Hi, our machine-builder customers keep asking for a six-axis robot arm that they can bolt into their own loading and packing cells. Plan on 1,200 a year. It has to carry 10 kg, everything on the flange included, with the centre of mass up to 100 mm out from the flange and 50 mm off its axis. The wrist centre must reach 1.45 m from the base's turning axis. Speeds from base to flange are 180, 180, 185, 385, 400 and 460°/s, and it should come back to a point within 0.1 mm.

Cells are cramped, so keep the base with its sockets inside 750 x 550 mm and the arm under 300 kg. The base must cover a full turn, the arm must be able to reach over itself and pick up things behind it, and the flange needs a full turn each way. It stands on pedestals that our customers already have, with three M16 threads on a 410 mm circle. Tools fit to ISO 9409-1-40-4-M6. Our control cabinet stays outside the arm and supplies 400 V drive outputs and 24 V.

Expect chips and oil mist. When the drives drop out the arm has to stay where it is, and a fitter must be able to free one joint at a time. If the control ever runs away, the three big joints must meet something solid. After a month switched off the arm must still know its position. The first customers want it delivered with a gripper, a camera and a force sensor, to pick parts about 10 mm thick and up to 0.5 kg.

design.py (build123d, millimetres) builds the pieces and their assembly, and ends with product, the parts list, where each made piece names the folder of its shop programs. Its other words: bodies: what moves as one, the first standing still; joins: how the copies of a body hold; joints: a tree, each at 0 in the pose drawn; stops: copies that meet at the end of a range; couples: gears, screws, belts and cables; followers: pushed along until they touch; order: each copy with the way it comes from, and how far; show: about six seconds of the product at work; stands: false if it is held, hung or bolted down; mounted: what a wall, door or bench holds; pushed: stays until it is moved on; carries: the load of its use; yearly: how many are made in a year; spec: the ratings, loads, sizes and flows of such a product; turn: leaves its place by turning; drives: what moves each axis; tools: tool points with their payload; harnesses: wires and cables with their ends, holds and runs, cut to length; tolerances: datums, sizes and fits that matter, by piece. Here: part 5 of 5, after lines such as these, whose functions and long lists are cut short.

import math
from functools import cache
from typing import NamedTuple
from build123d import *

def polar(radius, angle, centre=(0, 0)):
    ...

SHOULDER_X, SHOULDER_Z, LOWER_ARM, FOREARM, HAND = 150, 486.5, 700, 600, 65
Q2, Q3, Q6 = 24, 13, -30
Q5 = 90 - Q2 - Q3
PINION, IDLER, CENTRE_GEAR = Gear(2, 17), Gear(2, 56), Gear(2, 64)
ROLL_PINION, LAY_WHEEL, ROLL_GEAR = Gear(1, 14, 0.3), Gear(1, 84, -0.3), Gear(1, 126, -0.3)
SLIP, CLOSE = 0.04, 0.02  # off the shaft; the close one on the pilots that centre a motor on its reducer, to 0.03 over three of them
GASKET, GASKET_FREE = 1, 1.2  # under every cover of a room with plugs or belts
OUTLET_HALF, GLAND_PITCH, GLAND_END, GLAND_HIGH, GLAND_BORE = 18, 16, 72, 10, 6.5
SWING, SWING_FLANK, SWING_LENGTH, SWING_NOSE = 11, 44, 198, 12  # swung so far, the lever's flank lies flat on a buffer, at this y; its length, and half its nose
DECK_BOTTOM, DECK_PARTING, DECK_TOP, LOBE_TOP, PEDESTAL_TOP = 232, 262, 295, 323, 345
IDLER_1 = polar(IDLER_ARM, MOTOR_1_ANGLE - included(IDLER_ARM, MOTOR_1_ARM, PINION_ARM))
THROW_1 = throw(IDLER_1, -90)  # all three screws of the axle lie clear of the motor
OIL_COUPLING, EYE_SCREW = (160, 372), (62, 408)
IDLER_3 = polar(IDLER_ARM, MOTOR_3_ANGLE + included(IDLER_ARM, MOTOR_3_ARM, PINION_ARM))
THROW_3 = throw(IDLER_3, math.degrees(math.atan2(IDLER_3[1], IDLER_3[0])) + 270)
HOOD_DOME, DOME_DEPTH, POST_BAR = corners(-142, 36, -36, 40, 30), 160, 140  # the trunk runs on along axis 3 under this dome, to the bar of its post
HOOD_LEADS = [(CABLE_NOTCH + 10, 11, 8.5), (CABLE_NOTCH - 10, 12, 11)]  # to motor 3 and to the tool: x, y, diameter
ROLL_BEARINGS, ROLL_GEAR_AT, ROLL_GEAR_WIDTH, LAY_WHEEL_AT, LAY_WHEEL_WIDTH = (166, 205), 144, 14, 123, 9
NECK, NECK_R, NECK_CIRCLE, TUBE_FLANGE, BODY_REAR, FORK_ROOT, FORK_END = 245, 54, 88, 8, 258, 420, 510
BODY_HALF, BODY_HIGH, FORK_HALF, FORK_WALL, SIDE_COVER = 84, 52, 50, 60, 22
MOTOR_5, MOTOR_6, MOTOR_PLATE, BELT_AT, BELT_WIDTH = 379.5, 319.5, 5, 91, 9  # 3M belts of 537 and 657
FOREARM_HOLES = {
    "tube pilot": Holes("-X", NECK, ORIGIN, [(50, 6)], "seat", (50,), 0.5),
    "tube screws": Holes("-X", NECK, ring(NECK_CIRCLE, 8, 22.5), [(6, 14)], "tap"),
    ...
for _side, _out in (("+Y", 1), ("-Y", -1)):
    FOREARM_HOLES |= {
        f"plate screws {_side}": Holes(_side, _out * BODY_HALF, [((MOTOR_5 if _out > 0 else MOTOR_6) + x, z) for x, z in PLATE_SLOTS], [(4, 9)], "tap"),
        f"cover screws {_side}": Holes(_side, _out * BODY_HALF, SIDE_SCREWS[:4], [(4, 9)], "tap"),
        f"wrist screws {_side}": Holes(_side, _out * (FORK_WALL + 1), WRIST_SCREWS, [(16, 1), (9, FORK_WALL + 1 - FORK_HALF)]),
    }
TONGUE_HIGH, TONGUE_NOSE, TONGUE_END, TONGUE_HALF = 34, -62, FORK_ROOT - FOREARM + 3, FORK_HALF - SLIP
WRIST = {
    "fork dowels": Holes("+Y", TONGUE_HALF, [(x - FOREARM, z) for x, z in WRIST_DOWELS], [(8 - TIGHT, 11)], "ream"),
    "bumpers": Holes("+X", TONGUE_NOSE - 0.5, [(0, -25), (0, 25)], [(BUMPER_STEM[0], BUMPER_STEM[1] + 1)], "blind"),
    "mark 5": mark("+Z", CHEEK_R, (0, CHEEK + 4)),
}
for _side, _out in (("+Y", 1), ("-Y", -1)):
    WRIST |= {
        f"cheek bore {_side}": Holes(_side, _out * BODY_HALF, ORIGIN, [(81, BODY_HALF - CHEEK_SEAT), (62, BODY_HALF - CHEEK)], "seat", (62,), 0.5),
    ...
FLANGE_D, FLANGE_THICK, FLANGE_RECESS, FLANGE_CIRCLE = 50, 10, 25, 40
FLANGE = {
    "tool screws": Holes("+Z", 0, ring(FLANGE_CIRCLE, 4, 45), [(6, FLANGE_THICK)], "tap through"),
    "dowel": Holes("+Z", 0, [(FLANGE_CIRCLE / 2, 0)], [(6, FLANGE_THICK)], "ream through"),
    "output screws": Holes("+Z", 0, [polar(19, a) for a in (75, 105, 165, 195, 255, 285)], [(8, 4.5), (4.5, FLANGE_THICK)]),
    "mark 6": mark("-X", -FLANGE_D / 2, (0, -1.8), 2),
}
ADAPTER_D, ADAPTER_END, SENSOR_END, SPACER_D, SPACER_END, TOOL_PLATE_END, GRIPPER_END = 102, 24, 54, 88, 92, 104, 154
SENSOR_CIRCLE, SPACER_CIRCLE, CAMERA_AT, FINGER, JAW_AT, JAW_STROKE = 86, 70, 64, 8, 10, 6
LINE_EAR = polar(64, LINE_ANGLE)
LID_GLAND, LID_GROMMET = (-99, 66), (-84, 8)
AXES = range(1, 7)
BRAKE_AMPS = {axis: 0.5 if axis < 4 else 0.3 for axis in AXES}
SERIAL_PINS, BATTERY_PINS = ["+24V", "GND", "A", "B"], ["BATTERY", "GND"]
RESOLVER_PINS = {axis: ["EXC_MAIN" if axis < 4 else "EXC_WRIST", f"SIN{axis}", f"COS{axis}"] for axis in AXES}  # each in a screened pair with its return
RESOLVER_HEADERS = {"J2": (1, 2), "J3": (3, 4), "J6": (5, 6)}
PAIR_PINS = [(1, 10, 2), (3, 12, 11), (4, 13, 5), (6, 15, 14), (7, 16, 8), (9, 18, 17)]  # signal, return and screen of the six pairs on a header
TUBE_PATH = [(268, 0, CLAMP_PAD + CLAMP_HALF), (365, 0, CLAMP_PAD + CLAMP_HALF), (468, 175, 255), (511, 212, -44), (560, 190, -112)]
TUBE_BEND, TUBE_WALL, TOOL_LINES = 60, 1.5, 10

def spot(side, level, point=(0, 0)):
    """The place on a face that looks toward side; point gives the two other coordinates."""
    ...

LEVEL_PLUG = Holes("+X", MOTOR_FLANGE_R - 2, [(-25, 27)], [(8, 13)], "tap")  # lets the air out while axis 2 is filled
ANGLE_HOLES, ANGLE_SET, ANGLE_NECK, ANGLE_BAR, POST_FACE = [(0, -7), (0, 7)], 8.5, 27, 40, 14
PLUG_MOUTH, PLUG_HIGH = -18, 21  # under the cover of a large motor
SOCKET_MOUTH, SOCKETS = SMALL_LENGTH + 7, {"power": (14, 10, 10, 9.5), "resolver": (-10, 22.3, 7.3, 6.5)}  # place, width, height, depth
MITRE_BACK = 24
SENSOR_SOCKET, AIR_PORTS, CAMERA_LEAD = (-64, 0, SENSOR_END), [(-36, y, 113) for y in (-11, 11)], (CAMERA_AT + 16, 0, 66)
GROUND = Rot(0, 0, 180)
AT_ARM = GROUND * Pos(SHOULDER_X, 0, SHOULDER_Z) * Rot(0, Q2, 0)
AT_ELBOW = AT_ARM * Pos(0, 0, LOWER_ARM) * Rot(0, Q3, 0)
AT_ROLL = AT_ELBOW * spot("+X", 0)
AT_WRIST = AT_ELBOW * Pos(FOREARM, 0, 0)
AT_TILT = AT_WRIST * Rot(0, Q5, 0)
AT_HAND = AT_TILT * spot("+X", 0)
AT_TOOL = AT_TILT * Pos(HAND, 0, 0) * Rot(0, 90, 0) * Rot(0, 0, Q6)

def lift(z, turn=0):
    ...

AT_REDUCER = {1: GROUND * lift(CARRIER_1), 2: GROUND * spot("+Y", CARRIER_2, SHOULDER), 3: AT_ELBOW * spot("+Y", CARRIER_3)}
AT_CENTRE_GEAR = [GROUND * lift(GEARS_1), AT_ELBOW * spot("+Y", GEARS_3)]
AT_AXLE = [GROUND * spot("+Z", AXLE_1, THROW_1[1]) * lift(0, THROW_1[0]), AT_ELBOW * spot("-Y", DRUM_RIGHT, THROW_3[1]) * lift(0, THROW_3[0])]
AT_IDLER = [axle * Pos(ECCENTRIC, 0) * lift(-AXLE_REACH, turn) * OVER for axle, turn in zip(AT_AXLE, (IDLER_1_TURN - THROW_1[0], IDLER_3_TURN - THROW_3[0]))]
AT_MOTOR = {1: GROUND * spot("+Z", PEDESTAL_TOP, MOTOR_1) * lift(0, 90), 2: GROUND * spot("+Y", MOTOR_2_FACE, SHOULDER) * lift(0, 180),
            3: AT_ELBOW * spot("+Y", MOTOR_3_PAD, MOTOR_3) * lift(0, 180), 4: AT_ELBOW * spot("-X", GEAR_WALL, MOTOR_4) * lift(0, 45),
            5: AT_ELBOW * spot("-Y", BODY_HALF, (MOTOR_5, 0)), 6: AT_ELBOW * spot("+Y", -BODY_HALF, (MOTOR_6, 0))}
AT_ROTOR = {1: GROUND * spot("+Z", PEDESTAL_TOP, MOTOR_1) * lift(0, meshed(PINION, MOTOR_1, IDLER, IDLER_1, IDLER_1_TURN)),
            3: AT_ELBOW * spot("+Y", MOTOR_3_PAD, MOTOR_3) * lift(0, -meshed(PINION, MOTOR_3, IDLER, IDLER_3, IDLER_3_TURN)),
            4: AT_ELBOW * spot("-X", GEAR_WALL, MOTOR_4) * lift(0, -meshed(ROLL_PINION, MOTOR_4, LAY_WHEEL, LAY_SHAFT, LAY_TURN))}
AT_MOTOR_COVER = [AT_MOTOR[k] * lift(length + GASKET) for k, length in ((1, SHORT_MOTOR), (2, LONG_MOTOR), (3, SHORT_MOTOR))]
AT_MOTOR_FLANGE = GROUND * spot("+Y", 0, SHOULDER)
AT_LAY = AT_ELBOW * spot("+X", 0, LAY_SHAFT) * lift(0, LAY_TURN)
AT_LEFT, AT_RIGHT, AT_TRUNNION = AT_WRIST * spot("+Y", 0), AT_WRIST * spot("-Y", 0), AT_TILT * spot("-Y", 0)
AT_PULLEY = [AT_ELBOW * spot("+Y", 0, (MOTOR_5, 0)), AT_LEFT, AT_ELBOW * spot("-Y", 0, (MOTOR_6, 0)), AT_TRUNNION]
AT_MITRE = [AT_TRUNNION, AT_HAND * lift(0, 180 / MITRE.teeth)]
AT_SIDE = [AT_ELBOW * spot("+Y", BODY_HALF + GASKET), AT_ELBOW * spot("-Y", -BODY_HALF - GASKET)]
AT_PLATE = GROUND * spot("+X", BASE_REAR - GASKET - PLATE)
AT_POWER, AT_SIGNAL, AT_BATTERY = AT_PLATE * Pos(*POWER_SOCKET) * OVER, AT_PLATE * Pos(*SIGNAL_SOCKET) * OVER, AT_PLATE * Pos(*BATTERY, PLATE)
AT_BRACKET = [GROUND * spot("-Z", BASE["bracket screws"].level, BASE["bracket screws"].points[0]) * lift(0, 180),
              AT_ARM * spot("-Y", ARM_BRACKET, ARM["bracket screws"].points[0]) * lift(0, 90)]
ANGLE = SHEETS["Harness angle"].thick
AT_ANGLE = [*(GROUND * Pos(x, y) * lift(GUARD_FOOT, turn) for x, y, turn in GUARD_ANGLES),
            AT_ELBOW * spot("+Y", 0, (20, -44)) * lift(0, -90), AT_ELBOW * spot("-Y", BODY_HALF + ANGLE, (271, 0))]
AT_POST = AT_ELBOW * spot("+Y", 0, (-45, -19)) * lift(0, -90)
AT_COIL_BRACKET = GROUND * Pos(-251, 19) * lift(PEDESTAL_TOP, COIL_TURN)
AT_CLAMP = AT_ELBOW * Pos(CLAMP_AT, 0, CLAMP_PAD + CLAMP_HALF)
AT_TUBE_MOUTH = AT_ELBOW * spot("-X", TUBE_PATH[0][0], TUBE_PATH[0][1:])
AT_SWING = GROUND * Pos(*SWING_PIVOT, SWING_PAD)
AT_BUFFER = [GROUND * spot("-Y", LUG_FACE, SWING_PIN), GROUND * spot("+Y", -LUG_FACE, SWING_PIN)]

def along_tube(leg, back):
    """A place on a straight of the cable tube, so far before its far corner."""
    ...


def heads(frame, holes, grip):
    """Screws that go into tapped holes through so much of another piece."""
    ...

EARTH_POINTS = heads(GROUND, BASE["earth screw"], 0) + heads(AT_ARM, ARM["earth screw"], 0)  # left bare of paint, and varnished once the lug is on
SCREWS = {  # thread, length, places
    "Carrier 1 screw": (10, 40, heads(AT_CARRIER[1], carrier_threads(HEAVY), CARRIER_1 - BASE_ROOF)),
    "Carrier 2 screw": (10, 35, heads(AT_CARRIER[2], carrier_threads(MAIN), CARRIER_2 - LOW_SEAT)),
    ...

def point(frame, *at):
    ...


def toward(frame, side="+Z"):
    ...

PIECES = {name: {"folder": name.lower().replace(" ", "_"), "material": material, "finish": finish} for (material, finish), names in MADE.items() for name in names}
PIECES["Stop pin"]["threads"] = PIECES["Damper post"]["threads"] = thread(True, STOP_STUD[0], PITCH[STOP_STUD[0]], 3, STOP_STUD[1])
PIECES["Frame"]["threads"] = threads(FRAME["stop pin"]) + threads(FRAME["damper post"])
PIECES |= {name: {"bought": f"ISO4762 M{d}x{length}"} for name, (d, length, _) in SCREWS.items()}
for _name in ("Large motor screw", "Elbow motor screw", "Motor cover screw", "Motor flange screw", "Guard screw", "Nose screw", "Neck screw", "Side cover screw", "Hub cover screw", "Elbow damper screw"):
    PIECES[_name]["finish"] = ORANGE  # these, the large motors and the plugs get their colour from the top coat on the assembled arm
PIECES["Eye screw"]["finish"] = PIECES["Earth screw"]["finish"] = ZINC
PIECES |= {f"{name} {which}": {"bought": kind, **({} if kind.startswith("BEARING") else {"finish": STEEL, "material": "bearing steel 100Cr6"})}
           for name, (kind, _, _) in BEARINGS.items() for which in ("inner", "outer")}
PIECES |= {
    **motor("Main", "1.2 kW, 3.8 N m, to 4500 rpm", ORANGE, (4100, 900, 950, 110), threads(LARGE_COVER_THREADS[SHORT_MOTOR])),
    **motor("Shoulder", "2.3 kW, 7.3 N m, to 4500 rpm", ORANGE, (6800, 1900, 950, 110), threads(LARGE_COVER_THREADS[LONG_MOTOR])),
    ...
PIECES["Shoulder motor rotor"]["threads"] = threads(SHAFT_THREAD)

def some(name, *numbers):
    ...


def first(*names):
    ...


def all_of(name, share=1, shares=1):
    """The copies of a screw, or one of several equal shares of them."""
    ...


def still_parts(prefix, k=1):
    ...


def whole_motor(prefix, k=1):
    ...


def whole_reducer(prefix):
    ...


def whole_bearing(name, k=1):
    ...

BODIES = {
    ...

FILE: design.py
    "frame": [*first("Frame", "Stop pin", "Swivel reducer case", "Shoulder reducer case", "Swivel lip seal", "Idler axle", "Idler spacer", "Axle seal", "Idler bearing inner",
                     "Pinion bearing outer", "Eye screw", "Eye washer", "Brake box", "Box gasket", "Button membrane", "Motor flange", "Flange seal", "Level plug", "Oil coupling", "Coupling seal", "Shoulder damper", "Damper post",
                     "Guard floor", "Ribbed guard", "Guard lid", "Brake board", "Button guard", "Lid gland", "Lid grommet", "Hose arm", "Coil bracket", "Pinion cap", "Pinion cap seal", "Swivel grommet"),
              *still_parts("Main"), *still_parts("Shoulder"), *first("Swivel case seal", "Main case seal"), *some("Motor seal", 1, 2), *some("Motor cover", 1, 2), *some("Motor ribs", 1, 2, 3, 4),
              *some("Oil plug", 1, 2), *some("Blanking plug", 1, 2), *some("Motor gasket", 1, 2), *some("Motor gland", 1, 2, 3, 4),
              *some("Standoff", 5, 6, 7, 8), *some("Harness angle", 1, 2), *some("Harness angle screw", 1, 2, 3, 4), *some("Hose bracket screw", 1, 2, 3, 4),
              *all_of("Case 1 screw"), *all_of("Case 2 screw"), *all_of("Axle screw", 1, 2), *all_of("Large motor screw"), *all_of("Motor cover screw")[:8], *all_of("Motor flange screw"),
              *all_of("Brake box screw"), *all_of("Guard floor screw"), *all_of("Guard screw"), *all_of("Button guard screw"), *all_of("Pinion cap screw")],
    "swivel input": [*first("Swivel reducer input", "Centre gear"), *all_of("Centre gear screw", 1, 2)],
    "swivel idler": first("Idler", "Idler bearing outer"),
    "swivel rotor": first("Main motor rotor", "Swivel pinion", "Pinion pin", "Pinion bearing inner"),
    "shoulder rotor": first("Shoulder motor rotor", "Shoulder reducer input", "Input gear screw"),
    "lower arm": [*first("Lower arm", "Shoulder reducer carrier", "Elbow reducer carrier", "Elbow carrier seal", "Shoulder cover", "Shoulder grommet", "Elbow cover", "Core plug",
                         "Shoulder gasket", "Elbow gasket", "Witness plate", "Elbow damper", "Elbow sleeve", "Elbow sleeve seal"), "Main carrier seal-1", "Shoulder cover-2", "Harness bracket-2", "Earth washer-2", "Earth screw-2",
                  *all_of("Carrier 2 screw"), *all_of("Carrier 3 screw"), *all_of("Sleeve screw", 2, 2), *all_of("Harness bracket screw", 2, 2), *all_of("Witness plate screw"), *all_of("Hub cover screw"),
                  *all_of("Elbow damper screw")],
    "elbow": [*first("Elbow housing", "Elbow reducer case", "Elbow case seal", "Elbow lip seal", "Rear cover", "Elbow bracket", "Nose", "Nose seal", "Roll motor seal", "Rear lip seal", "Nose lip seal",
                     "Hood gasket", "Wall gasket", "Hood grommet", "Lay cap", "Lay cap seal", "Lay spring"), "Motor gasket-3", *some("Motor gland", 5, 6),
              "Idler axle-2", "Idler spacer-2", "Axle seal-2", "Idler bearing inner-2", "Motor seal-3", "Motor cover-3", *still_parts("Main", 2), *still_parts("Roll"), *some("Nose dowel", 1, 2), *some("Oil plug", 3, 4, 5),
              *some("Lay bearing outer", 1, 2), *some("Roll bearing outer", 1, 2), "Harness angle-3", "Harness post-1", *some("Harness angle screw", 5, 6), *all_of("Harness post screw"), *some("Hose bracket screw", 5, 6),
              *all_of("Case 3 screw"), *all_of("Axle screw", 2, 2), *all_of("Elbow motor screw"), *all_of("Motor cover screw", 3, 3), *all_of("Rear cover screw"),
              *all_of("Roll motor screw"), *all_of("Nose screw"), *all_of("Lay cap screw")],
    "elbow input": ["Elbow reducer input-1", "Centre gear-2", *all_of("Centre gear screw", 2, 2)],
    "elbow idler": ["Idler-2", "Idler bearing outer-2"],
    "elbow rotor": ["Main motor rotor-2", "Elbow pinion-1", "Pinion pin-2"],
    "lay shaft": [*first("Lay shaft", "Lay wheel", "Lay key"), *some("Lay bearing inner", 1, 2)],
    "roll rotor": ["Roll motor rotor-1"],
    "forearm": [*first("Forearm", "Roll tube", "Roll spacer", "Roll gear", "Roll key", "Locknut", "Wrist housing", "Bend belt", "Turn belt", "Bend reducer case", "Bearing cap", "Tilt bearing outer", "Tilt spring",
                       "Cable tube", "Cable star", "Tube bush"),
                *(f"{name}-{k}" for name in ("Roll bearing inner", "Side cover", "Side gasket", "Wrist bumper", "Window plug", "Motor plate", "Fork dowel", "Tube clamp", "Tube protector") for k in (1, 2)),
                *still_parts("Wrist"), *still_parts("Wrist", 2), "Harness angle-4", *some("Harness angle screw", 7, 8), *some("Plate washer", *range(1, 9)),
                *(copy for name in ("Neck screw", "Fork screw", "Wrist motor screw", "Motor plate screw", "Side cover screw", "Cheek screw", "Tube clamp screw") for copy in all_of(name))],
    "bend rotor": first("Wrist motor rotor", "Pulley", "Pulley set screw", "Hub key"),
    "bend input": ["Bend wave generator-1", "Pulley-2", "Pulley set screw-2", "Hub key-2"],
    "turn rotor": ["Wrist motor rotor-2", "Pulley-3", "Pulley set screw-3", "Hub key-3"],
    "tilt body": [*first("Tilt body", "Bend flexspline", "Trunnion", "Tilt bearing inner", "Turn reducer case", "Tilt ring"), *some("Cross bearing outer", 1, 2), "Oil plug-6",
                  *all_of("Tilt body screw"), *all_of("Trunnion screw"), *all_of("Tilt ring screw")],
    "cross shaft": [*first("Cross shaft", "Mitre gear", "Mitre set screw"), "Pulley-4", "Pulley set screw-4", *some("Hub key", 4, 5), *some("Cross bearing inner", 1, 2)],
    "turn input": ["Turn wave generator-1", "Mitre gear-2", "Mitre set screw-2", "Hub key-6"],
    "flange": [*first("Tool flange", "Turn flexspline", "Tool dowel", "Tool adapter", "Force sensor", "Tool spacer", "Tool plate", "Tool grommet", "Camera", "Gripper body"),
               *(copy for name in ("Tool flange screw", "Adapter screw", "Sensor screw", "Spacer screw", "Gripper screw", "Camera screw") for copy in all_of(name))],
    "left jaw": ["Gripper jaw-1", "Finger-1", *all_of("Finger screw", 1, 2)],
    "right jaw": ["Gripper jaw-2", "Finger-2", *all_of("Finger screw", 2, 2)],
}

JOINS = [
    *([a, b, "press"] for a, b in [
        *((f"Standoff-{k}", "Connector plate-1" if k < 5 else "Guard lid-1") for k in range(1, 9)),  # self-clinching: the sheet flows into their groove
        *(pair for k in (1, 2) for pair in [
            (f"Swing dowel-{k}", "Base-1"), (f"Nose dowel-{k}", "Elbow housing-1"), (f"Fork dowel-{k}", "Wrist housing-1"),
            (f"Swing buffer-{k}", f"Swing dowel-{k}"), (f"Wrist bumper-{k}", "Wrist housing-1"),
            (f"Idler bearing outer-{k}", f"Idler-{k}"), (f"Lay bearing inner-{k}", "Lay shaft-1"),
            (f"Roll bearing outer-{k}", "Nose-1"), (f"Cross bearing outer-{k}", "Trunnion-1"), (f"Pinion pin-{k}", f"Main motor rotor-{k}")]),  # the spring pins are drawn as fitted
        ("Swivel lip seal-1", "Frame-1"), ("Elbow lip seal-1", "Elbow housing-1"), ("Rear lip seal-1", "Elbow housing-1"), ("Nose lip seal-1", "Nose-1"),
        ("Lay bearing outer-1", "Elbow housing-1"), ("Lay wheel-1", "Lay shaft-1"), ("Roll bearing inner-2", "Roll tube-1"),
        ("Idler spacer-1", "Frame-1"), ("Idler spacer-2", "Elbow housing-1"), ("Pinion bearing outer-1", "Pinion cap-1"), ("Swivel pinion-1", "Main motor rotor-1"), ("Elbow pinion-1", "Main motor rotor-2"),
        ("Tilt bearing inner-1", "Trunnion-1"), ("Tool dowel-1", "Tool adapter-1"), ("Core plug-1", "Lower arm-1"), ("Swivel grommet-1", "Frame-1"),
        ("Cable star-1", "Cable tube-1"), ("Tube bush-1", "Cable tube-1")]),
    ["Wall gasket-1", "Elbow housing-1", "glue"],  # self-adhesive
    ["Lid gland-1", "Guard lid-1", "snap"], *([f"Window plug-{k}", f"Side cover-{k}", "snap"] for k in (1, 2)),
    *([f"Motor ribs-{k}", "Shoulder motor stator-1", "glue"] for k in (1, 2, 3, 4)),
    *([f"{name}-{k}", "Cable tube-1", how] for name, how in (("Tube clamp", "clamp"), ("Tube protector", "press")) for k in (1, 2)),
]


def hinge(name, carrier, frame, side="+Z", span=None, moves=None):
    return {"name": name, "type": "hinge", "on": carrier, "moves": moves or name, "at": point(frame), "axis": toward(frame, side), **({"range": list(span)} if span else {})}


# The six ranges are the controller's. Up to three degrees beyond them axis 1 meets the swing stop, and axes 2, 3 and 5 their dampers, both ways.
JOINTS = [
    hinge("swivel", "base", AT_REDUCER[1], "+Z", (-180, 180), "frame"),
    hinge("shoulder", "frame", AT_ARM, "+Y", (-90 - Q2, 150 - Q2), "lower arm"),
    hinge("elbow", "lower arm", AT_ELBOW, "+Y", (-245 - Q3, 65 - Q3)),
    hinge("roll", "elbow", AT_ELBOW * Pos(NECK, 0, 0), "+X", (-200, 200), "forearm"),
    hinge("bend", "forearm", AT_WRIST, "+Y", (-115 - Q5, 115 - Q5), "tilt body"),
    hinge("turn", "tilt body", AT_TOOL, "+Z", (-400 - Q6, 400 - Q6), "flange"),
    hinge("swing stop", "base", AT_SWING, "+Z", (-SWING, SWING)),
    hinge("swivel input", "frame", AT_CENTRE_GEAR[0]), hinge("swivel idler", "frame", AT_IDLER[0], "-Z"), hinge("swivel rotor", "frame", AT_ROTOR[1]),
    hinge("shoulder rotor", "frame", AT_MOTOR[2]),
    hinge("elbow input", "elbow", AT_CENTRE_GEAR[1]), hinge("elbow idler", "elbow", AT_IDLER[1]), hinge("elbow rotor", "elbow", AT_ROTOR[3]),
    hinge("lay shaft", "elbow", AT_LAY * lift(ROLL_GEAR_AT)), hinge("roll rotor", "elbow", AT_ROTOR[4], "-Z"),
    hinge("bend input", "forearm", AT_LEFT * lift(BELT_AT)), hinge("bend rotor", "forearm", AT_MOTOR[5], "-Z"),
    hinge("turn input", "tilt body", AT_HAND * lift(MITRE_BACK)), hinge("cross shaft", "tilt body", AT_TRUNNION * lift(MITRE_BACK)), hinge("turn rotor", "forearm", AT_MOTOR[6], "-Z"),
    *({"name": jaw, "type": "slide", "on": "flange", "moves": jaw, "at": point(AT_TOOL, 0, 0, GRIPPER_END), "axis": toward(AT_TOOL, side), "range": [0, JAW_STROKE]}
      for jaw, side in (("left jaw", "+Y"), ("right jaw", "-Y"))),
]


def geared(follows, drive, ratio, follower, driver, **more):
    return {"follows": follows, "drive": drive, "ratio": ratio, "between": [follower, driver], **more}


COUPLES = [
    geared("swivel input", "swivel", 36.75, "Swivel reducer input-1", "Swivel reducer carrier-1", unit=True),
    geared("swivel idler", "swivel input", -CENTRE_GEAR.teeth / IDLER.teeth, "Idler-1", "Centre gear-1"),
    geared("swivel rotor", "swivel idler", -IDLER.teeth / PINION.teeth, "Swivel pinion-1", "Idler-1"),
    geared("shoulder rotor", "shoulder", 121, "Shoulder reducer input-1", "Shoulder reducer carrier-1", unit=True),
    geared("elbow input", "elbow", 36.6, "Elbow reducer input-1", "Elbow reducer carrier-1", unit=True),
    geared("elbow idler", "elbow input", -CENTRE_GEAR.teeth / IDLER.teeth, "Idler-2", "Centre gear-2"),
    geared("elbow rotor", "elbow idler", -IDLER.teeth / PINION.teeth, "Elbow pinion-1", "Idler-2"),
    geared("lay shaft", "roll", -ROLL_GEAR.teeth / ROLL_PINION.teeth, "Lay shaft-1", "Roll gear-1"),
    geared("roll rotor", "lay shaft", -LAY_WHEEL.teeth / ROLL_PINION.teeth, "Roll motor rotor-1", "Lay wheel-1"),
    geared("bend input", "bend", -80, "Bend wave generator-1", "Bend flexspline-1", unit=True),
    {"follows": "bend rotor", "drive": "bend input", "between": ["Pulley-1", "Pulley-2"], "belt": "Bend belt-1"},
    geared("turn input", "turn", -80, "Turn wave generator-1", "Turn flexspline-1", unit=True),
    geared("cross shaft", "turn input", -1, "Mitre gear-1", "Mitre gear-2"),
    {"follows": "turn rotor", "drive": "cross shaft", "between": ["Pulley-3", "Pulley-4"], "belt": "Turn belt-1"},  # this motor also makes up for the turn of axis 5
]

# Rated and peak are the lesser of what motor and gearing give; the peak of axis 4 is set by its lay bearings.
# Stretched out with 10 kg, axes 1, 2 and 3 reach full speed in 0.3, 0.3 and 0.2 s. With the load 100 off the flange and axis 1 at speed, that tilts its bearing
# with 2130 N m, of 2450 allowed; the peak of axis 2 is that of an emergency stop, and gives 2450, of 4900 allowed for a moment.
DRIVES = [
    *({"joint": joint, "by": [f"{prefix} motor stator-{k}", f"{prefix} motor rotor-{k}"], "rated": rated, "peak": peak, "speed": speed, "brake": True, **({"with": "bend"} if joint == "turn" else {})}
      for joint, prefix, k, rated, peak, speed in [("swivel", "Main", 1, 390, 1150, 180), ("shoulder", "Shoulder", 1, 740, 1900, 180), ("elbow", "Main", 2, 265, 660, 185),
                                                   ("roll", "Roll", 1, 45, 110, 385), ("bend", "Wrist", 1, 29, 56, 400), ("turn", "Wrist", 2, 10, 30, 460)]),
    *({"joint": jaw, "by": ["Gripper body-1", f"Gripper jaw-{k}"], "rated": 150, "peak": 150, "speed": 200} for k, jaw in ((1, "left jaw"), (2, "right jaw"))),
]


def put(copies, frame=None, side="+Z", travel=60, **more):
    return {"put": [copies] if isinstance(copies, str) else copies, **({"from": toward(frame, side), "travel": travel} if frame else {}), **more}


def fasten(copies):
    """Screws that go in the same way."""
    copies = all_of(copies) if isinstance(copies, str) else copies
    name, _, number = copies[0].rpartition("-")
    _, length, places = SCREWS[name]
    return put(copies, places[int(number) - 1], travel=length + 2)


def moves(frame, *legs):
    return [[round(v * Vector(leg).length, 3) for v in toward(frame, leg)] for leg in legs]


def bench(name, steps, *way_in, **more):
    """A group that is built aside, and the step that puts it in."""
    return [{"group": name, "steps": steps}, put("@" + name, *way_in, **more)]


def gear_train(k, prefix, case_screws, *way_out):
    """The idler goes in through the reducer's bore and aside, on a fork in its grip holes; its axle and the reducer follow. Then the mesh is set, and the axle clamped."""
    axle, case = AT_AXLE[k - 1], AT_CENTRE_GEAR[k - 1]
    return [
        put(f"Idler spacer-{k}", axle, travel=110),
        *bench(f"{prefix} idler", [put(f"Idler-{k}"), put(whole_bearing("Idler bearing", k), axle, "-Z")], path=moves(axle * lift(0, -(THROW_1, THROW_3)[k - 1][0]), *way_out)),
        *bench(f"{prefix} axle", [put(f"Idler axle-{k}"), put(f"Axle seal-{k}", axle, "-Z", 70)], axle, travel=90),
        *bench(f"{prefix} reducer", [put(whole_reducer(prefix)), put(f"{prefix} case seal-1", case), put(f"{prefix} sleeve seal-1", case, "-Z"),
                                     put(f"Centre gear-{k}", case), fasten(all_of("Centre gear screw", k, 2))], case, "-Z", 120),
        fasten(case_screws), fasten(all_of("Axle screw", k, 2))]


def main_motor(k, axis, pinion, its_screws):
    return [*bench(f"motor {axis}", [put(whole_motor("Main", k)), put(f"Motor seal-{axis}", AT_MOTOR[axis], "-Z"), put(pinion, AT_MOTOR[axis], "-Z"), put(f"Pinion pin-{k}", AT_ROTOR[axis], "+X", 70)],
                   AT_MOTOR[axis], "+Z", 110),
            fasten(its_screws)]


def pulley(k):
    return [put(f"Hub key-{k}", AT_PULLEY[k - 1], "+Y", 10), put(f"Pulley-{k}", AT_PULLEY[k - 1], travel=20), put(f"Pulley set screw-{k}", AT_PULLEY[k - 1], "+X", 15)]


def wrist_motor(k, belt):
    side = AT_SIDE[k - 1]
    return [*bench(f"motor {k + 4}", [put(whole_motor("Wrist", k)), put(f"Motor plate-{k}", side), fasten(all_of("Wrist motor screw", k, 2)), *pulley(2 * k - 1)], side, "+Z", 130),
            *pulley(2 * k), put(belt, in_place="wound"),  # an endless belt: it is run onto the pulleys with the motor slid forward
            put(some("Plate washer", *range(4 * k - 3, 4 * k + 1)), side), fasten(all_of("Motor plate screw", k, 2))]


CAP_WAY = moves(AT_ELBOW, (30, 0, 0), (0, 0, 100))
# Last of all the gear rooms of axes 1 to 4 are leak-tested and filled; oil and grease are no pieces here
ORDER = [
    put("Base-1"), *(step for k, lug in enumerate(AT_BUFFER, 1) for step in (put(f"Swing dowel-{k}", lug, "-Z"), put(f"Swing buffer-{k}", lug, travel=30))),
    put("Swing stop-1", GROUND), put("Swing bush-1", GROUND), fasten("Swing stop screw"),
    put("Swivel carrier seal-1", GROUND),
    *bench("frame", [
        put("Frame-1"), put("Swivel lip seal-1", GROUND, "-Z", 130),
        *gear_train(1, "Swivel", "Case 1 screw", -Vector(IDLER_1), (0, 0, -120)),
        put("Coil bracket-1", GROUND), fasten(some("Hose bracket screw", 3, 4)), *main_motor(1, 1, "Swivel pinion-1", all_of("Large motor screw", 1, 2)),
        *bench("pinion cap", [put("Pinion cap-1"), put(whole_bearing("Pinion bearing"), GROUND), put("Pinion cap seal-1", GROUND)], GROUND, "-Z"), fasten("Pinion cap screw"),
        put("Stop pin-1", GROUND, "-Z"), put(some("Oil plug", 1, 2) + some("Blanking plug", 1, 2) + first("Coupling seal", "Eye washer"), GROUND, "+Y"), put("Oil coupling-1", GROUND, "+Y"), fasten("Eye screw")], GROUND),
    fasten("Carrier 1 screw"), put("Swivel sleeve-1", GROUND, "-Z", 340), fasten(all_of("Sleeve screw", 1, 2)),
    put("Harness bracket-1", path=moves(GROUND, (0, 0, -5), (150, 0, 0), (0, 0, -90))), fasten(all_of("Harness bracket screw", 1, 2)),
    *bench("Shoulder reducer", [put(whole_reducer("Shoulder")[:2]), put("Main case seal-1", GROUND, "+Y", 80), put("Main carrier seal-1", GROUND, "-Y")], GROUND, "-Y", 120), fasten("Case 2 screw"),
    put("Flange seal-1", GROUND, "+Y"), put("Motor flange-1", GROUND, "+Y"), fasten("Motor flange screw"), put("Level plug-1", GROUND, "+X"),
    *bench("motor 2", [put(whole_motor("Shoulder")), put(["Motor seal-2", "Shoulder reducer input-1"], GROUND, "-Y"), fasten("Input gear screw"),
                       *(put(f"Motor ribs-{k + 1}", AT_MOTOR[2] * lift(0, 90 * k), "+Y") for k in range(4))], GROUND, "+Y", 90),
    fasten(all_of("Large motor screw", 2, 2)),
    *bench("damper", [put("Damper post-1"), put("Shoulder damper-1", GROUND, "+Y", 130)], GROUND, "-Y", 70),
    *bench("guard", [put("Guard floor-1"), put(some("Harness angle", 1, 2), GROUND), fasten(some("Harness angle screw", 1, 2, 3, 4)), put("Ribbed guard-1", GROUND), fasten(all_of("Guard screw", 1, 2))], GROUND),
    fasten("Guard floor screw"),
    *bench("lower arm", [put("Lower arm-1"), put(first("Core plug", "Witness plate", "Elbow damper"), AT_ARM, "+Y"), fasten("Witness plate screw"), fasten("Elbow damper screw")], AT_ARM, "-Y"),
    fasten("Carrier 2 screw"), put("Harness bracket-2", path=moves(AT_ARM, (0, -5, 0), (0, 0, -60), (0, -70, 0))), fasten(all_of("Harness bracket screw", 2, 2)),
    *bench("elbow", [
        put("Elbow housing-1"), put("Elbow lip seal-1", AT_ELBOW, "-Y", 100), *gear_train(2, "Elbow", "Case 3 screw", (-44, 0, 0), Vector(44, 0) - IDLER_3, (0, 0, 100)),
        put("Elbow carrier seal-1", AT_ELBOW, "-Y"), put(some("Oil plug", 3, 4) + ["Harness angle-3", "Harness post-1", "Elbow bracket-1"], AT_ELBOW, "+Y"),
        fasten(some("Harness angle screw", 5, 6)), fasten("Harness post screw"), fasten(some("Hose bracket screw", 5, 6)), *main_motor(2, 3, "Elbow pinion-1", "Elbow motor screw"),
        put(["Rear lip seal-1", *some("Nose dowel", 1, 2)], AT_ROLL)], AT_ELBOW, "+Y"),
    fasten("Carrier 3 screw"), put("Elbow sleeve-1", AT_ARM, "-Y", 190), fasten(all_of("Sleeve screw", 2, 2)),
    *bench("forearm", [
        put("Forearm-1"), put("Roll tube-1", AT_ROLL, "-Z"), fasten("Neck screw"),
        *bench("nose", [put("Nose-1"), put(whole_bearing("Roll bearing"), AT_ROLL, "-Z"), put("Roll spacer-1", AT_ROLL),
                        put(whole_bearing("Roll bearing", 2), AT_ROLL), put(["Nose lip seal-1", "Oil plug-5"], AT_ROLL), put("Nose seal-1", AT_ROLL, "-Z")], AT_ROLL, "-Z", 130),
        put("Roll key-1", path=moves(AT_ROLL, (4.5, 0, 0), (0, 0, -60))), put("Roll gear-1", AT_ROLL, "-Z"), put("Locknut-1", AT_ROLL, "-Z"),
        *bench("lay shaft", [put("Lay shaft-1"), put("Lay key-1", AT_LAY, "+X"), put("Lay wheel-1", AT_LAY, "-Z"), put(whole_bearing("Lay bearing"), AT_LAY, "-Z")], AT_ROLL, "-Z", 70),
        put(whole_bearing("Lay bearing", 2), path=CAP_WAY),  # pressed on through the nose, with the shaft's free rear end on the anvil
        *bench("lay cap", [put("Lay cap-1"), put(first("Lay cap seal", "Lay spring"), AT_ROLL, "-Z")], path=CAP_WAY), fasten("Lay cap screw")], AT_ROLL),
    put(some("Nose screw", 1, 2), path=moves(AT_ELBOW, (32, 0, 0), (0, 0, 100))), fasten(some("Nose screw", 3, 4, 5, 6)),
    *bench("motor 4", [put(whole_motor("Roll")), put("Roll motor seal-1", AT_MOTOR[4], "-Z")], AT_MOTOR[4]), fasten("Roll motor screw"),
    *bench("wrist", [
        put("Wrist housing-1"), put(some("Wrist bumper", 1, 2), AT_WRIST, "+X"), put("Tilt body-1", AT_WRIST, "+X", 110), put("Oil plug-6", AT_TILT, "-Z", 12),
        put(first("Bend reducer case", "Bend flexspline", "Bend wave generator"), AT_LEFT), fasten(all_of("Cheek screw", 1, 2)), fasten("Tilt body screw"),
        *bench("turn reducer", [put(first("Turn reducer case", "Turn flexspline", "Turn wave generator")), put("Hub key-6", AT_MITRE[1], "+Y", 10),
                                put("Mitre gear-2", AT_HAND, "-Z"), put("Mitre set screw-2", AT_MITRE[1], "+X", 15)], AT_HAND),
        put("Tilt ring-1", AT_HAND), fasten("Tilt ring screw"), put("Tool flange-1", AT_HAND), fasten("Tool flange screw"),
        *bench("trunnion", [put("Trunnion-1"), put(whole_bearing("Cross bearing"), AT_TRUNNION, "-Z"), put(whole_bearing("Cross bearing", 2), AT_TRUNNION), put("Cross shaft-1", AT_TRUNNION, travel=80),
                            put("Hub key-5", AT_TRUNNION, "+Y", 10), put("Mitre gear-1", AT_TRUNNION, "-Z"), put("Mitre set screw-1", AT_TRUNNION, "+X", 15)], AT_TRUNNION, "+Z", 90), fasten("Trunnion screw"),
        put(whole_bearing("Tilt bearing"), AT_RIGHT), *bench("bearing cap", [put("Bearing cap-1"), put("Tilt spring-1", AT_RIGHT, "-Z")], AT_RIGHT), fasten(all_of("Cheek screw", 2, 2))], AT_WRIST, "+X", 100),
    put(some("Fork dowel", 1, 2), AT_SIDE[0]), fasten(all_of("Fork screw", 1, 2)), fasten(all_of("Fork screw", 2, 2)),

    *wrist_motor(1, "Bend belt-1"), *wrist_motor(2, "Turn belt-1"),
    put("Harness angle-4", AT_SIDE[0]), fasten(some("Harness angle screw", 7, 8)),
    *bench("adapter", [put("Tool adapter-1"), put("Tool dowel-1", AT_TOOL, "-Z")], AT_TOOL), fasten("Adapter screw"),
    put("Force sensor-1", AT_TOOL), fasten("Sensor screw"), put("Tool spacer-1", AT_TOOL),
    *bench("gripper", [put("Tool plate-1"), put("Tool grommet-1", AT_TOOL), put(["Gripper body-1", *some("Gripper jaw", 1, 2)], AT_TOOL), fasten("Gripper screw"), put("Camera-1", AT_TOOL, "+X"), fasten("Camera screw")], AT_TOOL),
    fasten("Spacer screw"), put(some("Finger", 1, 2), AT_TOOL), fasten(all_of("Finger screw", 1, 2)), fasten(all_of("Finger screw", 2, 2)),
    put("Tube clamp-1", AT_CLAMP),
    *bench("cable tube", [put("Cable tube-1"), put(some("Tube protector", 1, 2), along="Cable tube-1"), put("Cable star-1", along_tube(3, 0)), put("Tube bush-1", AT_TUBE_MOUTH)], AT_CLAMP),
    put("Tube clamp-2", AT_CLAMP), fasten("Tube clamp screw"),
    *(step for k in (1, 2, 3) for step in (put(f"Motor gasket-{k}", AT_MOTOR[k]), put(f"Motor gland-{2 * k - 1}", AT_MOTOR[k]))),
    put("Wall gasket-1", AT_ELBOW, "+Y", 100), put("Hood gasket-1", AT_ELBOW, "+Y", 100),
    put("Earth washer-1", GROUND, "-X"), fasten(["Earth screw-1"]), put("Earth washer-2", AT_ARM, "-Y", 70), fasten(["Earth screw-2"]),
    put("Swivel grommet-1", path=moves(GROUND, (0, 0, 9.5), (0, -90, 0))), put("Shoulder gasket-1", AT_ARM, "-Y"), put("Shoulder grommet-1", AT_ARM, "-Y"),
    put("Shoulder cover-1", AT_ARM, "+X"), put("Shoulder cover-2", AT_ARM, "-X"), fasten(all_of("Hub cover screw")[:6]),
    *bench("lid", [put("Guard lid-1"), put(some("Standoff", 5, 6, 7, 8), GROUND),
                   *(put(copy, GROUND, "-Z") for copy in first("Box gasket", "Brake board", "Brake box")), fasten("Brake box screw"),
                   put("Button membrane-1", GROUND), put("Button guard-1", GROUND), fasten("Button guard screw")], GROUND), fasten(all_of("Guard screw", 2, 2)),
    put(first("Lid gland", "Lid grommet"), GROUND, travel=20), put("Hose arm-1", GROUND), fasten(some("Hose bracket screw", 1, 2)),
    put("Plate gasket-1", GROUND, "-X"),
    *bench("connector plate", [
        put("Connector plate-1"), put(some("Standoff", 1, 2, 3, 4) + first("Power socket", "Signal socket"), AT_PLATE, "-Z"), fasten("Power socket screw"), fasten("Signal socket screw"),
        put(first("Measuring board", "Battery"), AT_PLATE), fasten("Board screw"), fasten("Battery screw")], GROUND, "-X"),
    fasten("Connector plate screw"),
    *(step for k in (1, 2, 3) for step in (put(f"Motor gland-{2 * k}", AT_MOTOR[k]), put(f"Motor cover-{k}", AT_MOTOR[k]), fasten(all_of("Motor cover screw", k, 3)))),
    put("Bottom gasket-1", GROUND, "-Z"), put("Bottom cover-1", GROUND, "-Z"), fasten("Bottom cover screw"),
    put("Elbow gasket-1", AT_ARM, "-Y"), put("Elbow cover-1", AT_ARM, "-Y"), fasten(all_of("Hub cover screw")[6:]),
    put("Hood grommet-1", AT_ELBOW, "+Y"), put("Rear cover-1", AT_ELBOW, "+Y", 140), fasten("Rear cover screw"),
    *(step for k in (1, 2) for step in (put(f"Side gasket-{k}", AT_SIDE[k - 1], travel=30), put(f"Side cover-{k}", AT_SIDE[k - 1], travel=30),
                                        fasten(all_of("Side cover screw", k, 2)), put(f"Window plug-{k}", AT_SIDE[k - 1], travel=20))),
]


# ---------------------------------------------------------------- wiring
# Rails, all from the controller's cabinet, which has their breakers and fuses:
#   six drive outputs, 400 V three-phase, on the power socket: 3 A to motors 1 and 3, 5 A to motor 2, 1 A to motors 4 to 6 (three times that for a second)
#   RELEASE, 24 V 2.4 A, from the brake contactor, which the stop circuit drops with the drives; +24V for the release buttons. Both feed the brakes through the brake board
#   24 V 0.15 A on the signal socket for the measuring board, which excites and reads the resolvers; its battery keeps the turn counters
#   the six thermistors lie in series on the cabinet's temperature input
#   earth goes to the base, the lower arm and each motor, and through the motors to frame, elbow and forearm
#   the screens of the resolver pairs are earthed at the measuring board
# All single wires are fine-stranded, and lie loose where axes 1, 3 and 4 twist them: they bear 2000 degrees a metre each way. Through axes 1 and 3 a loose sleeve guards them.
# Axis 3 twists the 280 that run along it, from the lower arm to the post. The trunk is tied with that axis in the middle of its range: 155 degrees each way,
# 550 a metre, where the thickest cables bear 600.
# The tool's sensor, camera and two air lines come from outside, join the harness in the connector guard, and leave it at four couplings under the rear cover.
# Their way from the coil on the frame to the cell's valve and computer is left out

def end(copy, by, frame, at, out, row=None, **more):
    return {"on": copy, "by": by, "at": point(frame, *at), "out": toward(frame, out), **({"row": toward(frame, row)} if row else {}), **more}


def hold(frame, at, along, **how):
    return {"at": point(frame, *at), "along": toward(frame, along), **how}


def led(frame, *points):
    return [point(frame, *at) for at in points]


def run(start, length, points, finish, cover=None):
    return {"via": [start, length, *points, finish], **({"cover": cover} if cover else {})}


def motor_plug(axis, kind):
    stator, y = DRIVES[axis - 1]["by"][0], SOCKETS[kind][0]
    housing = "Mini-Fit 2x2" if kind == "power" else "Micro-Fit 2x7"
    if axis < 4:
        return end(stator, housing, AT_MOTOR_COVER[axis - 1], (PLUG_MOUTH, y, PLUG_HIGH - GASKET), "+X", "+Y", keyed=f"label of axis {axis}")
    return end(stator, housing, AT_MOTOR[axis], (0, y, SOCKET_MOUTH), "+Z", "+X")


def motor_leads(axis, start, lengths, frame, points, apart):
    """The two sleeved leads of a large motor, side by side and through its glands."""
    return [run(start, length, led(frame, *(Vector(at) + side * Vector(apart) for at in points))
                + led(AT_MOTOR_COVER[axis - 1], *((x, side * GLAND_PITCH / 2, GLAND_HIGH) for x in (GLAND_END + 2, 38))), f"{kind} {axis}", "orange sleeve")
            for kind, side, length in zip(SOCKETS, (1, -1), lengths)]


def couplings(out, other):
    """One half of each coupling at which the tool's lines part from the arm's."""
    return {f"{line} coupling": {"by": by, "body": "elbow", "at": point(AT_COUPLINGS, x, y, 0), "out": toward(AT_COUPLINGS, out), "mates": f"{other}.{line} coupling"}
            for line, (x, y, by, _) in COUPLINGS.items()}


AT_COUPLINGS = AT_ELBOW * Pos(-122, 14, 32) * Rot(0, -25, 0)  # under the rear cover, so that the outer loops are changed alone
COUPLINGS = {"sensor": (-6, -6, "M8 6", {"kind": "sensor robot cable", "d": 4.5, "amps": 0.3}), "camera": (6, -6, "M8 4", {"kind": "two-pair Ethernet robot cable", "d": 3.5, "amps": 0.07}),
             "air 1": (-6, 6, "fitting", {"kind": "blue PU hose", "d": 4}), "air 2": (6, 6, "fitting", {"kind": "blue PU hose", "d": 4})}
TRUNK_LINES = {"sensor": {"kind": "thin PTFE sensor robot cable", "d": 3}, "camera": {"kind": "thin star-quad Ethernet robot cable", "d": 3}}  # thinner up to the couplings, for the twist of axis 3
POWER_PINS = {str(k + 1): point(AT_POWER, 6 * (k % 4) - 9, 6.5 * (k // 4 - 4.5), -12) for k in range(31)}
WIRES = [["PE", "socket.25", "earth.1", "1.5 mm2 green-yellow"], ["PE", "socket.31", "arm earth.1", "AWG18 PTFE flex 600 V green-yellow"],
         ["RELEASE", "socket.26", "brakes.7", "AWG22 PTFE flex violet", 2.4],
         ["+24V", "socket.27", "brakes.8", "AWG22 PTFE flex red", 0.5], ["GND", "socket.28", "brakes.16", "AWG22 PTFE flex blue", 2.4],
         *([f"PTC{k}", f"resolver {k}.14" if k else "socket.29", f"resolver {k + 1}.7" if k < 6 else "socket.30", "AWG26 PTFE flex white"] for k in range(7))]
PAIRS = []
for _axis, _amps in zip(AXES, (3, 5, 3, 1, 1, 1)):
    _size = "AWG18" if _axis < 4 else "AWG22"
    WIRES += [[f"{phase}{_axis}" if k < 4 else phase, f"socket.{4 * _axis - 4 + k}", f"power {_axis}.{k}", f"{_size} PTFE flex 600 V {colour}", _amps * (k < 4)]
              for k, (phase, colour) in enumerate((("U", "brown"), ("V", "black"), ("W", "grey"), ("PE", "green-yellow")), 1)]
    WIRES += [[net, f"brakes.{pin}", f"resolver {_axis}.{k}", f"AWG24 PTFE flex {colour}", BRAKE_AMPS[_axis]]
              for net, pin, k, colour in ((f"BRAKE{_axis}", _axis, 6, "red"), ("GND", _axis + 8, 13, "blue"))]
for _header, _axes in RESOLVER_HEADERS.items():
    _nets = [(axis, k, net) for axis in _axes for k, net in enumerate(RESOLVER_PINS[axis], 1)]
    PAIRS += [{"kind": "2x0.08 screened twisted robot cable", "d": 2.4, "from": _header, "to": f"resolver {axis}",
               "cores": [[net, str(signal), str(k), "white", 0.03], ["GND", str(back), str(k + 7), "brown", 0.03], ["EARTH", str(screen), ("4", "5", "11")[k - 1], "screen", 0]]}
              for (axis, k, net), (signal, back, screen) in zip(_nets, PAIR_PINS)]

SERVICE_LOOP = [(*polar(48, 90 - angle, (-255, -48)), 90 - angle / 12) for angle in range(45, 360, 45)]  # lets the connector plate come 200 off the base, for the battery
STRAP_AT, STRAP_WAY = (-194, 138, 444), (5, -4, 20)  # the strap round the tool's lines, beside motor 1
COIL_PLANE, COIL_POST, COIL_R, COIL_TIES = 95, 27, 72, (69, 55, 41)
COILS = [[(COIL_PLANE, *polar(COIL_R, 90 - angle, (COIL_POST, top - COIL_R))) for angle in range(45, 360, 45)] for top in COIL_TIES]
TOOL_LOOP = [(x, 200 - 0.18 * angle, z) for angle in range(0, 700, 45) for x, z in [polar(48 + 0.04 * angle, angle, (-50 - 0.09 * angle, 52 - 0.01 * angle))]]
TUBE_WAY = [FilletPolyline(*TUBE_PATH, radius=TUBE_BEND) @ (k / 16) for k in range(1, 16)]
ANGLE_FACE = ANGLE_SET + ANGLE
HARNESSES = [
    {"name": "Arm", "after": "Hood gasket-1",
     "ends": {"socket": end("Power socket-1", "spring", AT_POWER, (0, 0, -12), "-Z", pins=POWER_PINS, amps=16),
              "earth": end("Earth screw-1", "ring M5", EARTH_POINTS[0], (0, 0, 0), "-Y", "+Z"), "arm earth": end("Earth screw-2", "ring M5", EARTH_POINTS[1], (0, 0, 0), "+Y", "+Z"),
              **{header: {"board": "Measuring board-1", "ref": header, "keyed": f"{colour} housing"} for header, colour in zip(RESOLVER_HEADERS, ("black", "white", "grey"))},
              "brakes": {"board": "Brake board-1", "ref": "J1"},
              "supply": {"by": "open", "body": "frame", "at": point(AT_COIL_BRACKET, 125, 75, -62), "out": toward(AT_COIL_BRACKET, (-0.2, -1, 0))},
              **couplings("+Z", "Tool"),
              **{f"{kind} {axis}": motor_plug(axis, kind) for axis in AXES for kind in SOCKETS}},
     "holds": {"box": hold(GROUND, (-276, 0, 90), "+X"),
               "base": hold(AT_BRACKET[0], (93, 0, 11.5), "-X", tie="Harness bracket-1"),
               "swivel": hold(AT_ANGLE[0], (ANGLE_FACE + 8.5, 0, ANGLE_NECK), "+Z", tie="Harness angle-1"),
               "guard": hold(GROUND, (-45, 55, 405), "-X"),
               "frame": hold(AT_ANGLE[1], (ANGLE_FACE + 9, 11, ANGLE_BAR), "+Y", tie="Harness angle-2"),
               "arm": hold(AT_BRACKET[1], (93, 0, 12), "+X", tie="Harness bracket-2"),
               "elbow": hold(AT_POST, (POST_FACE + 9, -11, POST_BAR), "-Y", tie="Harness post-1"),
               "hood": hold(AT_ELBOW, (-108, 82, 2), "-Y"),
               "notch": hold(AT_ELBOW, (*HOOD_LEADS[0][:2], -66), "-Z"),
               "roll": hold(AT_ANGLE[2], (ANGLE_FACE + 4.5, -11, ANGLE_BAR), "+Y", tie="Harness angle-3"),
               "forearm": hold(AT_ANGLE[3], (ANGLE_FACE + 4.5, 0, ANGLE_NECK), "-Z", tie="Harness angle-4"),
               "wrist": hold(AT_ELBOW, (304, 82, 0), "+X"),
               "post": hold(AT_COIL_BRACKET, (COIL_PLANE, COIL_POST, 84), "+Y", by="tape", on="Coil bracket-1"),
               **{f"coil {k}": hold(AT_COIL_BRACKET, (COIL_PLANE, COIL_POST, top), "+Y", tie="Coil bracket-1") for k, top in enumerate(COIL_TIES, 1)},
               "sleeve": hold(GROUND, (-224, 142, 345), (0.3, 0, 1)),
               "strap low": hold(GROUND, STRAP_AT, STRAP_WAY), "strap high": hold(GROUND, Vector(STRAP_AT) + STRAP_WAY, STRAP_WAY),
               "hose arm": hold(GROUND, (-84, 34, 516), "-Z", tie="Hose arm-1", after="Hose bracket screw-2"),
               "join": hold(AT_ANGLE[1], (ANGLE_FACE + 9, -11, ANGLE_BAR), "+Y", tie="Harness angle-2")},
     "runs": [run("socket", 165, [], "box"), run("J2", 165, [], "box"), run("J3", 170, [], "box"), run("J6", 155, [], "box"),
              run("earth", 235, led(GROUND, (-360, 48, 68), (-335, 85, 45), (-305, 60, 40), (-310, 20, 78)), "box"),
              run("box", 385, led(GROUND, *SERVICE_LOOP), "base", "braid"),
              run("base", 495, led(GROUND, (-110, 0, 55), (-35, 0, 68), (0, 0, 130), (0, 0, LOBE_TOP + 4)), "swivel", "sleeve"),
              run("swivel", 100, led(GROUND, (-4, 20, 400), (-20, 46, 410)), "guard", "braid"),
              run("guard", 190, led(GROUND, (-72, 44, 422), (-58, 4, 424), (-44, -14, 440)), "brakes"),
              *motor_leads(1, "guard", (390, 375), GROUND, [(-85, 62, 412), (*LID_GLAND, 448), (*LID_GLAND, 485), (-110, 85, 512), (-135, 118, 485), (-168, 120, 452)], (0, 3.8, 0)),
              *motor_leads(2, "guard", (395, 380), GROUND, [(-18, 68, 385), (10, 72, 358), (45, 85, 372), (50, 130, 420), (50, 176, 472)], (0, 2.5, -3)),
              run("guard", 100, led(GROUND, (-72, 40, 396), (-70, 10, 384)), "join", "braid"), run("join", 22, [], "frame", "braid"),
              run("frame", 600, led(GROUND, (-66, -95, 376), (-50, -180, 380), (20, -255, 430), (110, -252, 475)) + led(AT_ARM, (0, -195, -4), (0, -145, 18), (0, -127, 60)), "arm", "conduit 19"),
              run("arm earth", 150, led(AT_ARM, (30, -118, 90), (28, -123, 122), (15, -124, 134), (2, -124, 122)), "arm"),
              run("arm", 910, led(AT_ARM, (0, -126, 300), (0, -142, 620), (0, -140, 680), (0, -105, LOWER_ARM)) + led(AT_ELBOW, (2, -5, 0), (4, 85, 0), (-14, POST_BAR - 12, 2)), "elbow", "sleeve"),
              run("elbow", 95, led(AT_ELBOW, (-94, POST_BAR - 14, 3)), "hood", "braid"),
              run("hood", 135, led(AT_ELBOW, (-102, 42, -4), (-78, 15, -26), (*HOOD_LEADS[0][:2], -48)), "notch", "orange sleeve"),
              *motor_leads(3, "notch", (242, 250), AT_ELBOW, [(-70, 15, -84), (-86, 38, -108), (-98, 80, -124)], (3.5, 0, 0)),
              *(run("hood", length, led(AT_ELBOW, (-102, y + 8, 20), (-80, y, z)), f"{kind} 4") for kind, length, y, z in (("power", 140, 31, 47), ("resolver", 148, 45, 61))),
              run("hood", 150, led(AT_ELBOW, (-100, 56, -12), (-75, 44, -30), (-40, 40, -32)), "roll", "braid"),
              run("roll", 340, led(AT_ELBOW, (60, 27, -15), (105, 8, -2), (235, 0, 0), (274, 14, 0)), "forearm"),
              run("forearm", 33, [], "wrist", "braid"),
              *(run("wrist", 53, led(AT_ELBOW, (MOTOR_6 - 1, 68, z)), f"{kind} 6") for kind, z in zip(SOCKETS, (-7, 7))),
              *(run("wrist", 250, led(AT_ELBOW, (333 + k, 66, 20), (339 + k, 25, 36), (342 + k, -35, 36), (359 + k, -68, 20 + k), (MOTOR_5 - 1, -62, 3 * k)), f"{kind} 5", "ties")
                for kind, k in zip(SOCKETS, (3, -3))),
              run("supply", 300, led(AT_COIL_BRACKET, (114, 5, -62), (110, -45, -5), (102, -26, 62)), "post", "ties"),
              run("post", 500, led(AT_COIL_BRACKET, *(Vector(at) + (22, 0, 0) for at in COILS[0][:-1])), "coil 1", "ties"),
              *(run(f"coil {k}", length, led(AT_COIL_BRACKET, *COILS[k]), f"coil {k + 1}", "ties") for k, length in ((1, 500), (2, 420))),
              run("coil 3", 385, led(AT_COIL_BRACKET, *(Vector(at) + (14, 0, 0) for at in COILS[2][:5])), "sleeve", "ties"),
              run("sleeve", 104, [], "strap low", "orange sleeve"), run("strap low", 21, [], "strap high", "tape"),
              run("strap high", 196, led(GROUND, (-165, 95, 515), (-115, 52, 552)), "hose arm", "orange sleeve"),
              run("hose arm", 165, led(GROUND, (*LID_GROMMET, 464), (-80, 12, 425), (-72, 6, 393)), "join", "sleeve"),
              *(run("hood", length, led(AT_ELBOW, (-114, 60, 10), (-132, 54 + y, 40), (-142, 56 + y, 70), (-147, 36 + y, 88)), f"{line} coupling")
                for (line, (_, y, _, _)), length in zip(COUPLINGS.items(), (175, 175, 200, 200)))],
     "wires": WIRES,
     "cables": [*PAIRS, *({**cable, **TRUNK_LINES.get(line, {}), "from": "supply", "to": f"{line} coupling"} for line, (*_, cable) in COUPLINGS.items())]},
    {"name": "Tool", "after": "Hood gasket-1",
     "ends": {**couplings("-Z", "Arm"),
              "sensor": end("Force sensor-1", "M8 6", AT_TOOL, SENSOR_SOCKET, "+Z", fitted_in_place=True),
              "camera": end("Camera-1", "M5 4", AT_TOOL, CAMERA_LEAD, "-Z", fitted_in_place=True),
              **{f"air {k}": end("Gripper body-1", "fitting", AT_TOOL, port, "-X") for k, port in enumerate(AIR_PORTS, 1)}},
     "holds": {"hood": hold(AT_COUPLINGS, (0, 0, -74), "-Z"),
               "elbow bracket": hold(AT_ELBOW, (-48, 37.5, -238), "+X", tie="Elbow bracket-1"),
               "tube": hold(AT_TUBE_MOUTH, (0, 0, 0), "-Z", by="Tube bush-1"),
               "star": hold(along_tube(3, 0), (0, 0, 12), "+Z", by="Cable star-1"),
               "tool": hold(AT_TOOL, (*LINE_EAR, 98), "+Z", by="Tool grommet-1"),
               "strap": hold(AT_TOOL, (*polar(51.8, 62), 47), "-Z", by="tape", on="Force sensor-1")},
     "runs": [*(run(f"{line} coupling", length, [], "hood") for line, length in zip(COUPLINGS, (46, 46, 77, 77))),
              run("hood", 245, led(AT_ELBOW, (*HOOD_LEADS[1][:2], -50), (*HOOD_LEADS[1][:2], -62), (-100, 20, -150), (-92, 34, -222)), "elbow bracket", "sleeve"),
              run("elbow bracket", 780, led(AT_ELBOW, (30, 40, -238), (100, 52, -218), (160, 85, -165), (185, 135, -80), (190, 150, 10), (195, 130, 95), (190, 75, 140), (185, 20, 130), (195, 0, 95), (228, 0, 83)),
                  "tube", "orange sleeve"),  # long enough to wind once round the neck with slack
              run("tube", 674, led(AT_ELBOW, *TUBE_WAY), "star", "sleeve"),
              run("star", 1050, led(AT_TOOL, *TOOL_LOOP), "tool", "spiral"),  # the four lines hang as one bundle
              run("tool", 112, led(AT_TOOL, (-42, 45, 120), (-52, 24, 128), (-62, 4, 110)), "sensor"),
              run("tool", 165, led(AT_TOOL, (-30, 53, 124), (-5, 52, 134), (20, 50, 112), (24, 48, 80)), "strap"),
              run("strap", 125, led(AT_TOOL, (30, 50, 15), (58, 32, 0), (78, 6, 16)), "camera"),
              *(run("tool", 140 - y, led(AT_TOOL, (-45, 52, 120), (-66, 44, 126), (-80, 24 + y, 118), (-68, 4 + y, 113)), f"air {k}") for k, (_, y, _) in enumerate(AIR_PORTS, 1))],
     "cables": [{**cable, "from": f"{line} coupling", "to": line} for line, (*_, cable) in COUPLINGS.items()]},
    {"name": "Serial", "after": "Battery screw-2",
     "ends": {"socket": end("Signal socket-1", "solder", AT_SIGNAL, (0, 0, -12), "-Z", "+X", pitch=3), "board": {"board": "Measuring board-1", "ref": "J1"}},
     "runs": [run("socket", 85, led(AT_PLATE, (2, 113, 52)), "board", "twisted")],
     "wires": [[net, f"socket.{k}", f"board.{k}", f"AWG24 {colour}", 0.15] for k, (net, colour) in enumerate(zip(SERIAL_PINS, ("red", "blue", "white", "brown")), 1)]},
    {"name": "Battery", "after": "Battery screw-2",
     "ends": {"pack": end("Battery-1", "lead", AT_BATTERY, (0, 0, 38), "+Z", "+Y"), "board": {"board": "Measuring board-1", "ref": "J4"}},
     "runs": [run("pack", 80, led(AT_PLATE, (0, 60, 62)), "board")],
     "wires": [[net, f"pack.{k}", f"board.{k}", f"AWG24 {colour}", 0.01] for k, (net, colour) in enumerate(zip(BATTERY_PINS, ("red", "black")), 1)]},
]

# Closer than usual: the tongue of the wrist in the fork, its two dowels, and the tool's dowel to its pilot. Each pair of flanks is finished from one zero; the pilots are probed.
FLANK, TRUE_PLACE = 0.02, 0.02  # plus or minus, and the diameter of the zone


def fork_fit(half, dowels):
    """The left flank seats, and the first dowel locates."""
    middle = sum(x for x, _ in dowels.points) / 2
    holes = [point(place) for place in heads(Location(), dowels, -5)]
    return {"datums": [[middle, half, 10], *holes], "features": [{"at": [middle, -half, 10], "place": FLANK}, *({"at": at, "size": "H7", "position": TRUE_PLACE} for at in holes)]}


def tool_fit(pilot, dowel_z):
    """The face seats, and the pilot locates."""
    centre, dowel = [0, pilot / 2, -1.5], [*FLANGE["dowel"].points[0], dowel_z]
    return {"datums": [[-FLANGE_D / 2 + 1.5, 0, 0], centre], "features": [{"at": centre, "position": TRUE_PLACE}, {"at": dowel, "size": "H7", "position": TRUE_PLACE}]}


TOLERANCES = {"Forearm": fork_fit(FORK_HALF, FOREARM_HOLES["wrist dowels"]), "Wrist housing": fork_fit(TONGUE_HALF, WRIST["fork dowels"]),
              "Tool flange": tool_fit(FLANGE_RECESS, -4), "Tool adapter": tool_fit(FLANGE_RECESS - SLIP, 4)}

product = {
    "name": "Six-axis industrial robot arm, 10 kg at 1.45 m",
    "yearly": 1200,
    "pieces": PIECES, "bodies": BODIES, "joins": JOINS, "joints": JOINTS, "couples": COUPLES, "drives": DRIVES, "order": ORDER, "harnesses": HARNESSES, "tolerances": TOLERANCES,
    "followers": [{"joint": "swing stop", "between": ["Swing stop-1", "Stop pin-1"], "pushed": True}],
    "stops": [{"joint": "swing stop", "at": SWING, "between": ["Swing stop-1", "Swing buffer-1"]}, {"joint": "swing stop", "at": -SWING, "between": ["Swing stop-1", "Swing buffer-2"]},
              *({"joint": jaw, "at": at, "between": [f"Gripper jaw-{k}", "Gripper body-1"]} for k, jaw in ((1, "left jaw"), (2, "right jaw")) for at in (0, JAW_STROKE))],
    "tools": [{"on": "Tool flange-1", "at": point(AT_TOOL), "payload_kg": 10}],
    "carries": [{"on": ["Tool flange-1"], "newtons": 300}],  # the payload at 3 g
    "stands": False, "mounted": ["Base-1"],  # bolted down with three M16, inside a fenced cell
    "spec": {"grams": 254000, "mates": [["Tool flange-1", "PCD 40"]],  # 250 kg, and 4 kg of tool and cable tube
             "flows": [{"of": "oil", "bar": 0.3, "in": point(GROUND * spot("+Y", 2, OIL_COUPLING)), "out": point(heads(AT_MOTOR_FLANGE, LEVEL_PLUG, -20)[0]), "bore": 4}]},
    "show": [
        {"move": {"shoulder": 14, "elbow": 2, "bend": -16, "left jaw": JAW_STROKE, "right jaw": JAW_STROKE}, "seconds": 0.8},
        {"move": {"left jaw": 1, "right jaw": 1}, "seconds": 0.3},
        {"move": {"swivel": 45, "shoulder": -32, "elbow": -18, "roll": 70, "bend": -90, "turn": 90}, "seconds": 1.5},
        {"move": {"swivel": 100, "shoulder": 8, "elbow": -14, "roll": 0, "bend": 6, "turn": -60}, "seconds": 1.3},
        {"move": {"shoulder": 20, "elbow": -12, "bend": -8}, "seconds": 0.6},
        {"move": {"left jaw": JAW_STROKE, "right jaw": JAW_STROKE}, "seconds": 0.3},
        {"move": {"swivel": 0, "shoulder": 0, "elbow": 0, "bend": 0, "turn": 0, "left jaw": 0, "right jaw": 0}, "seconds": 1.4},
    ],
}
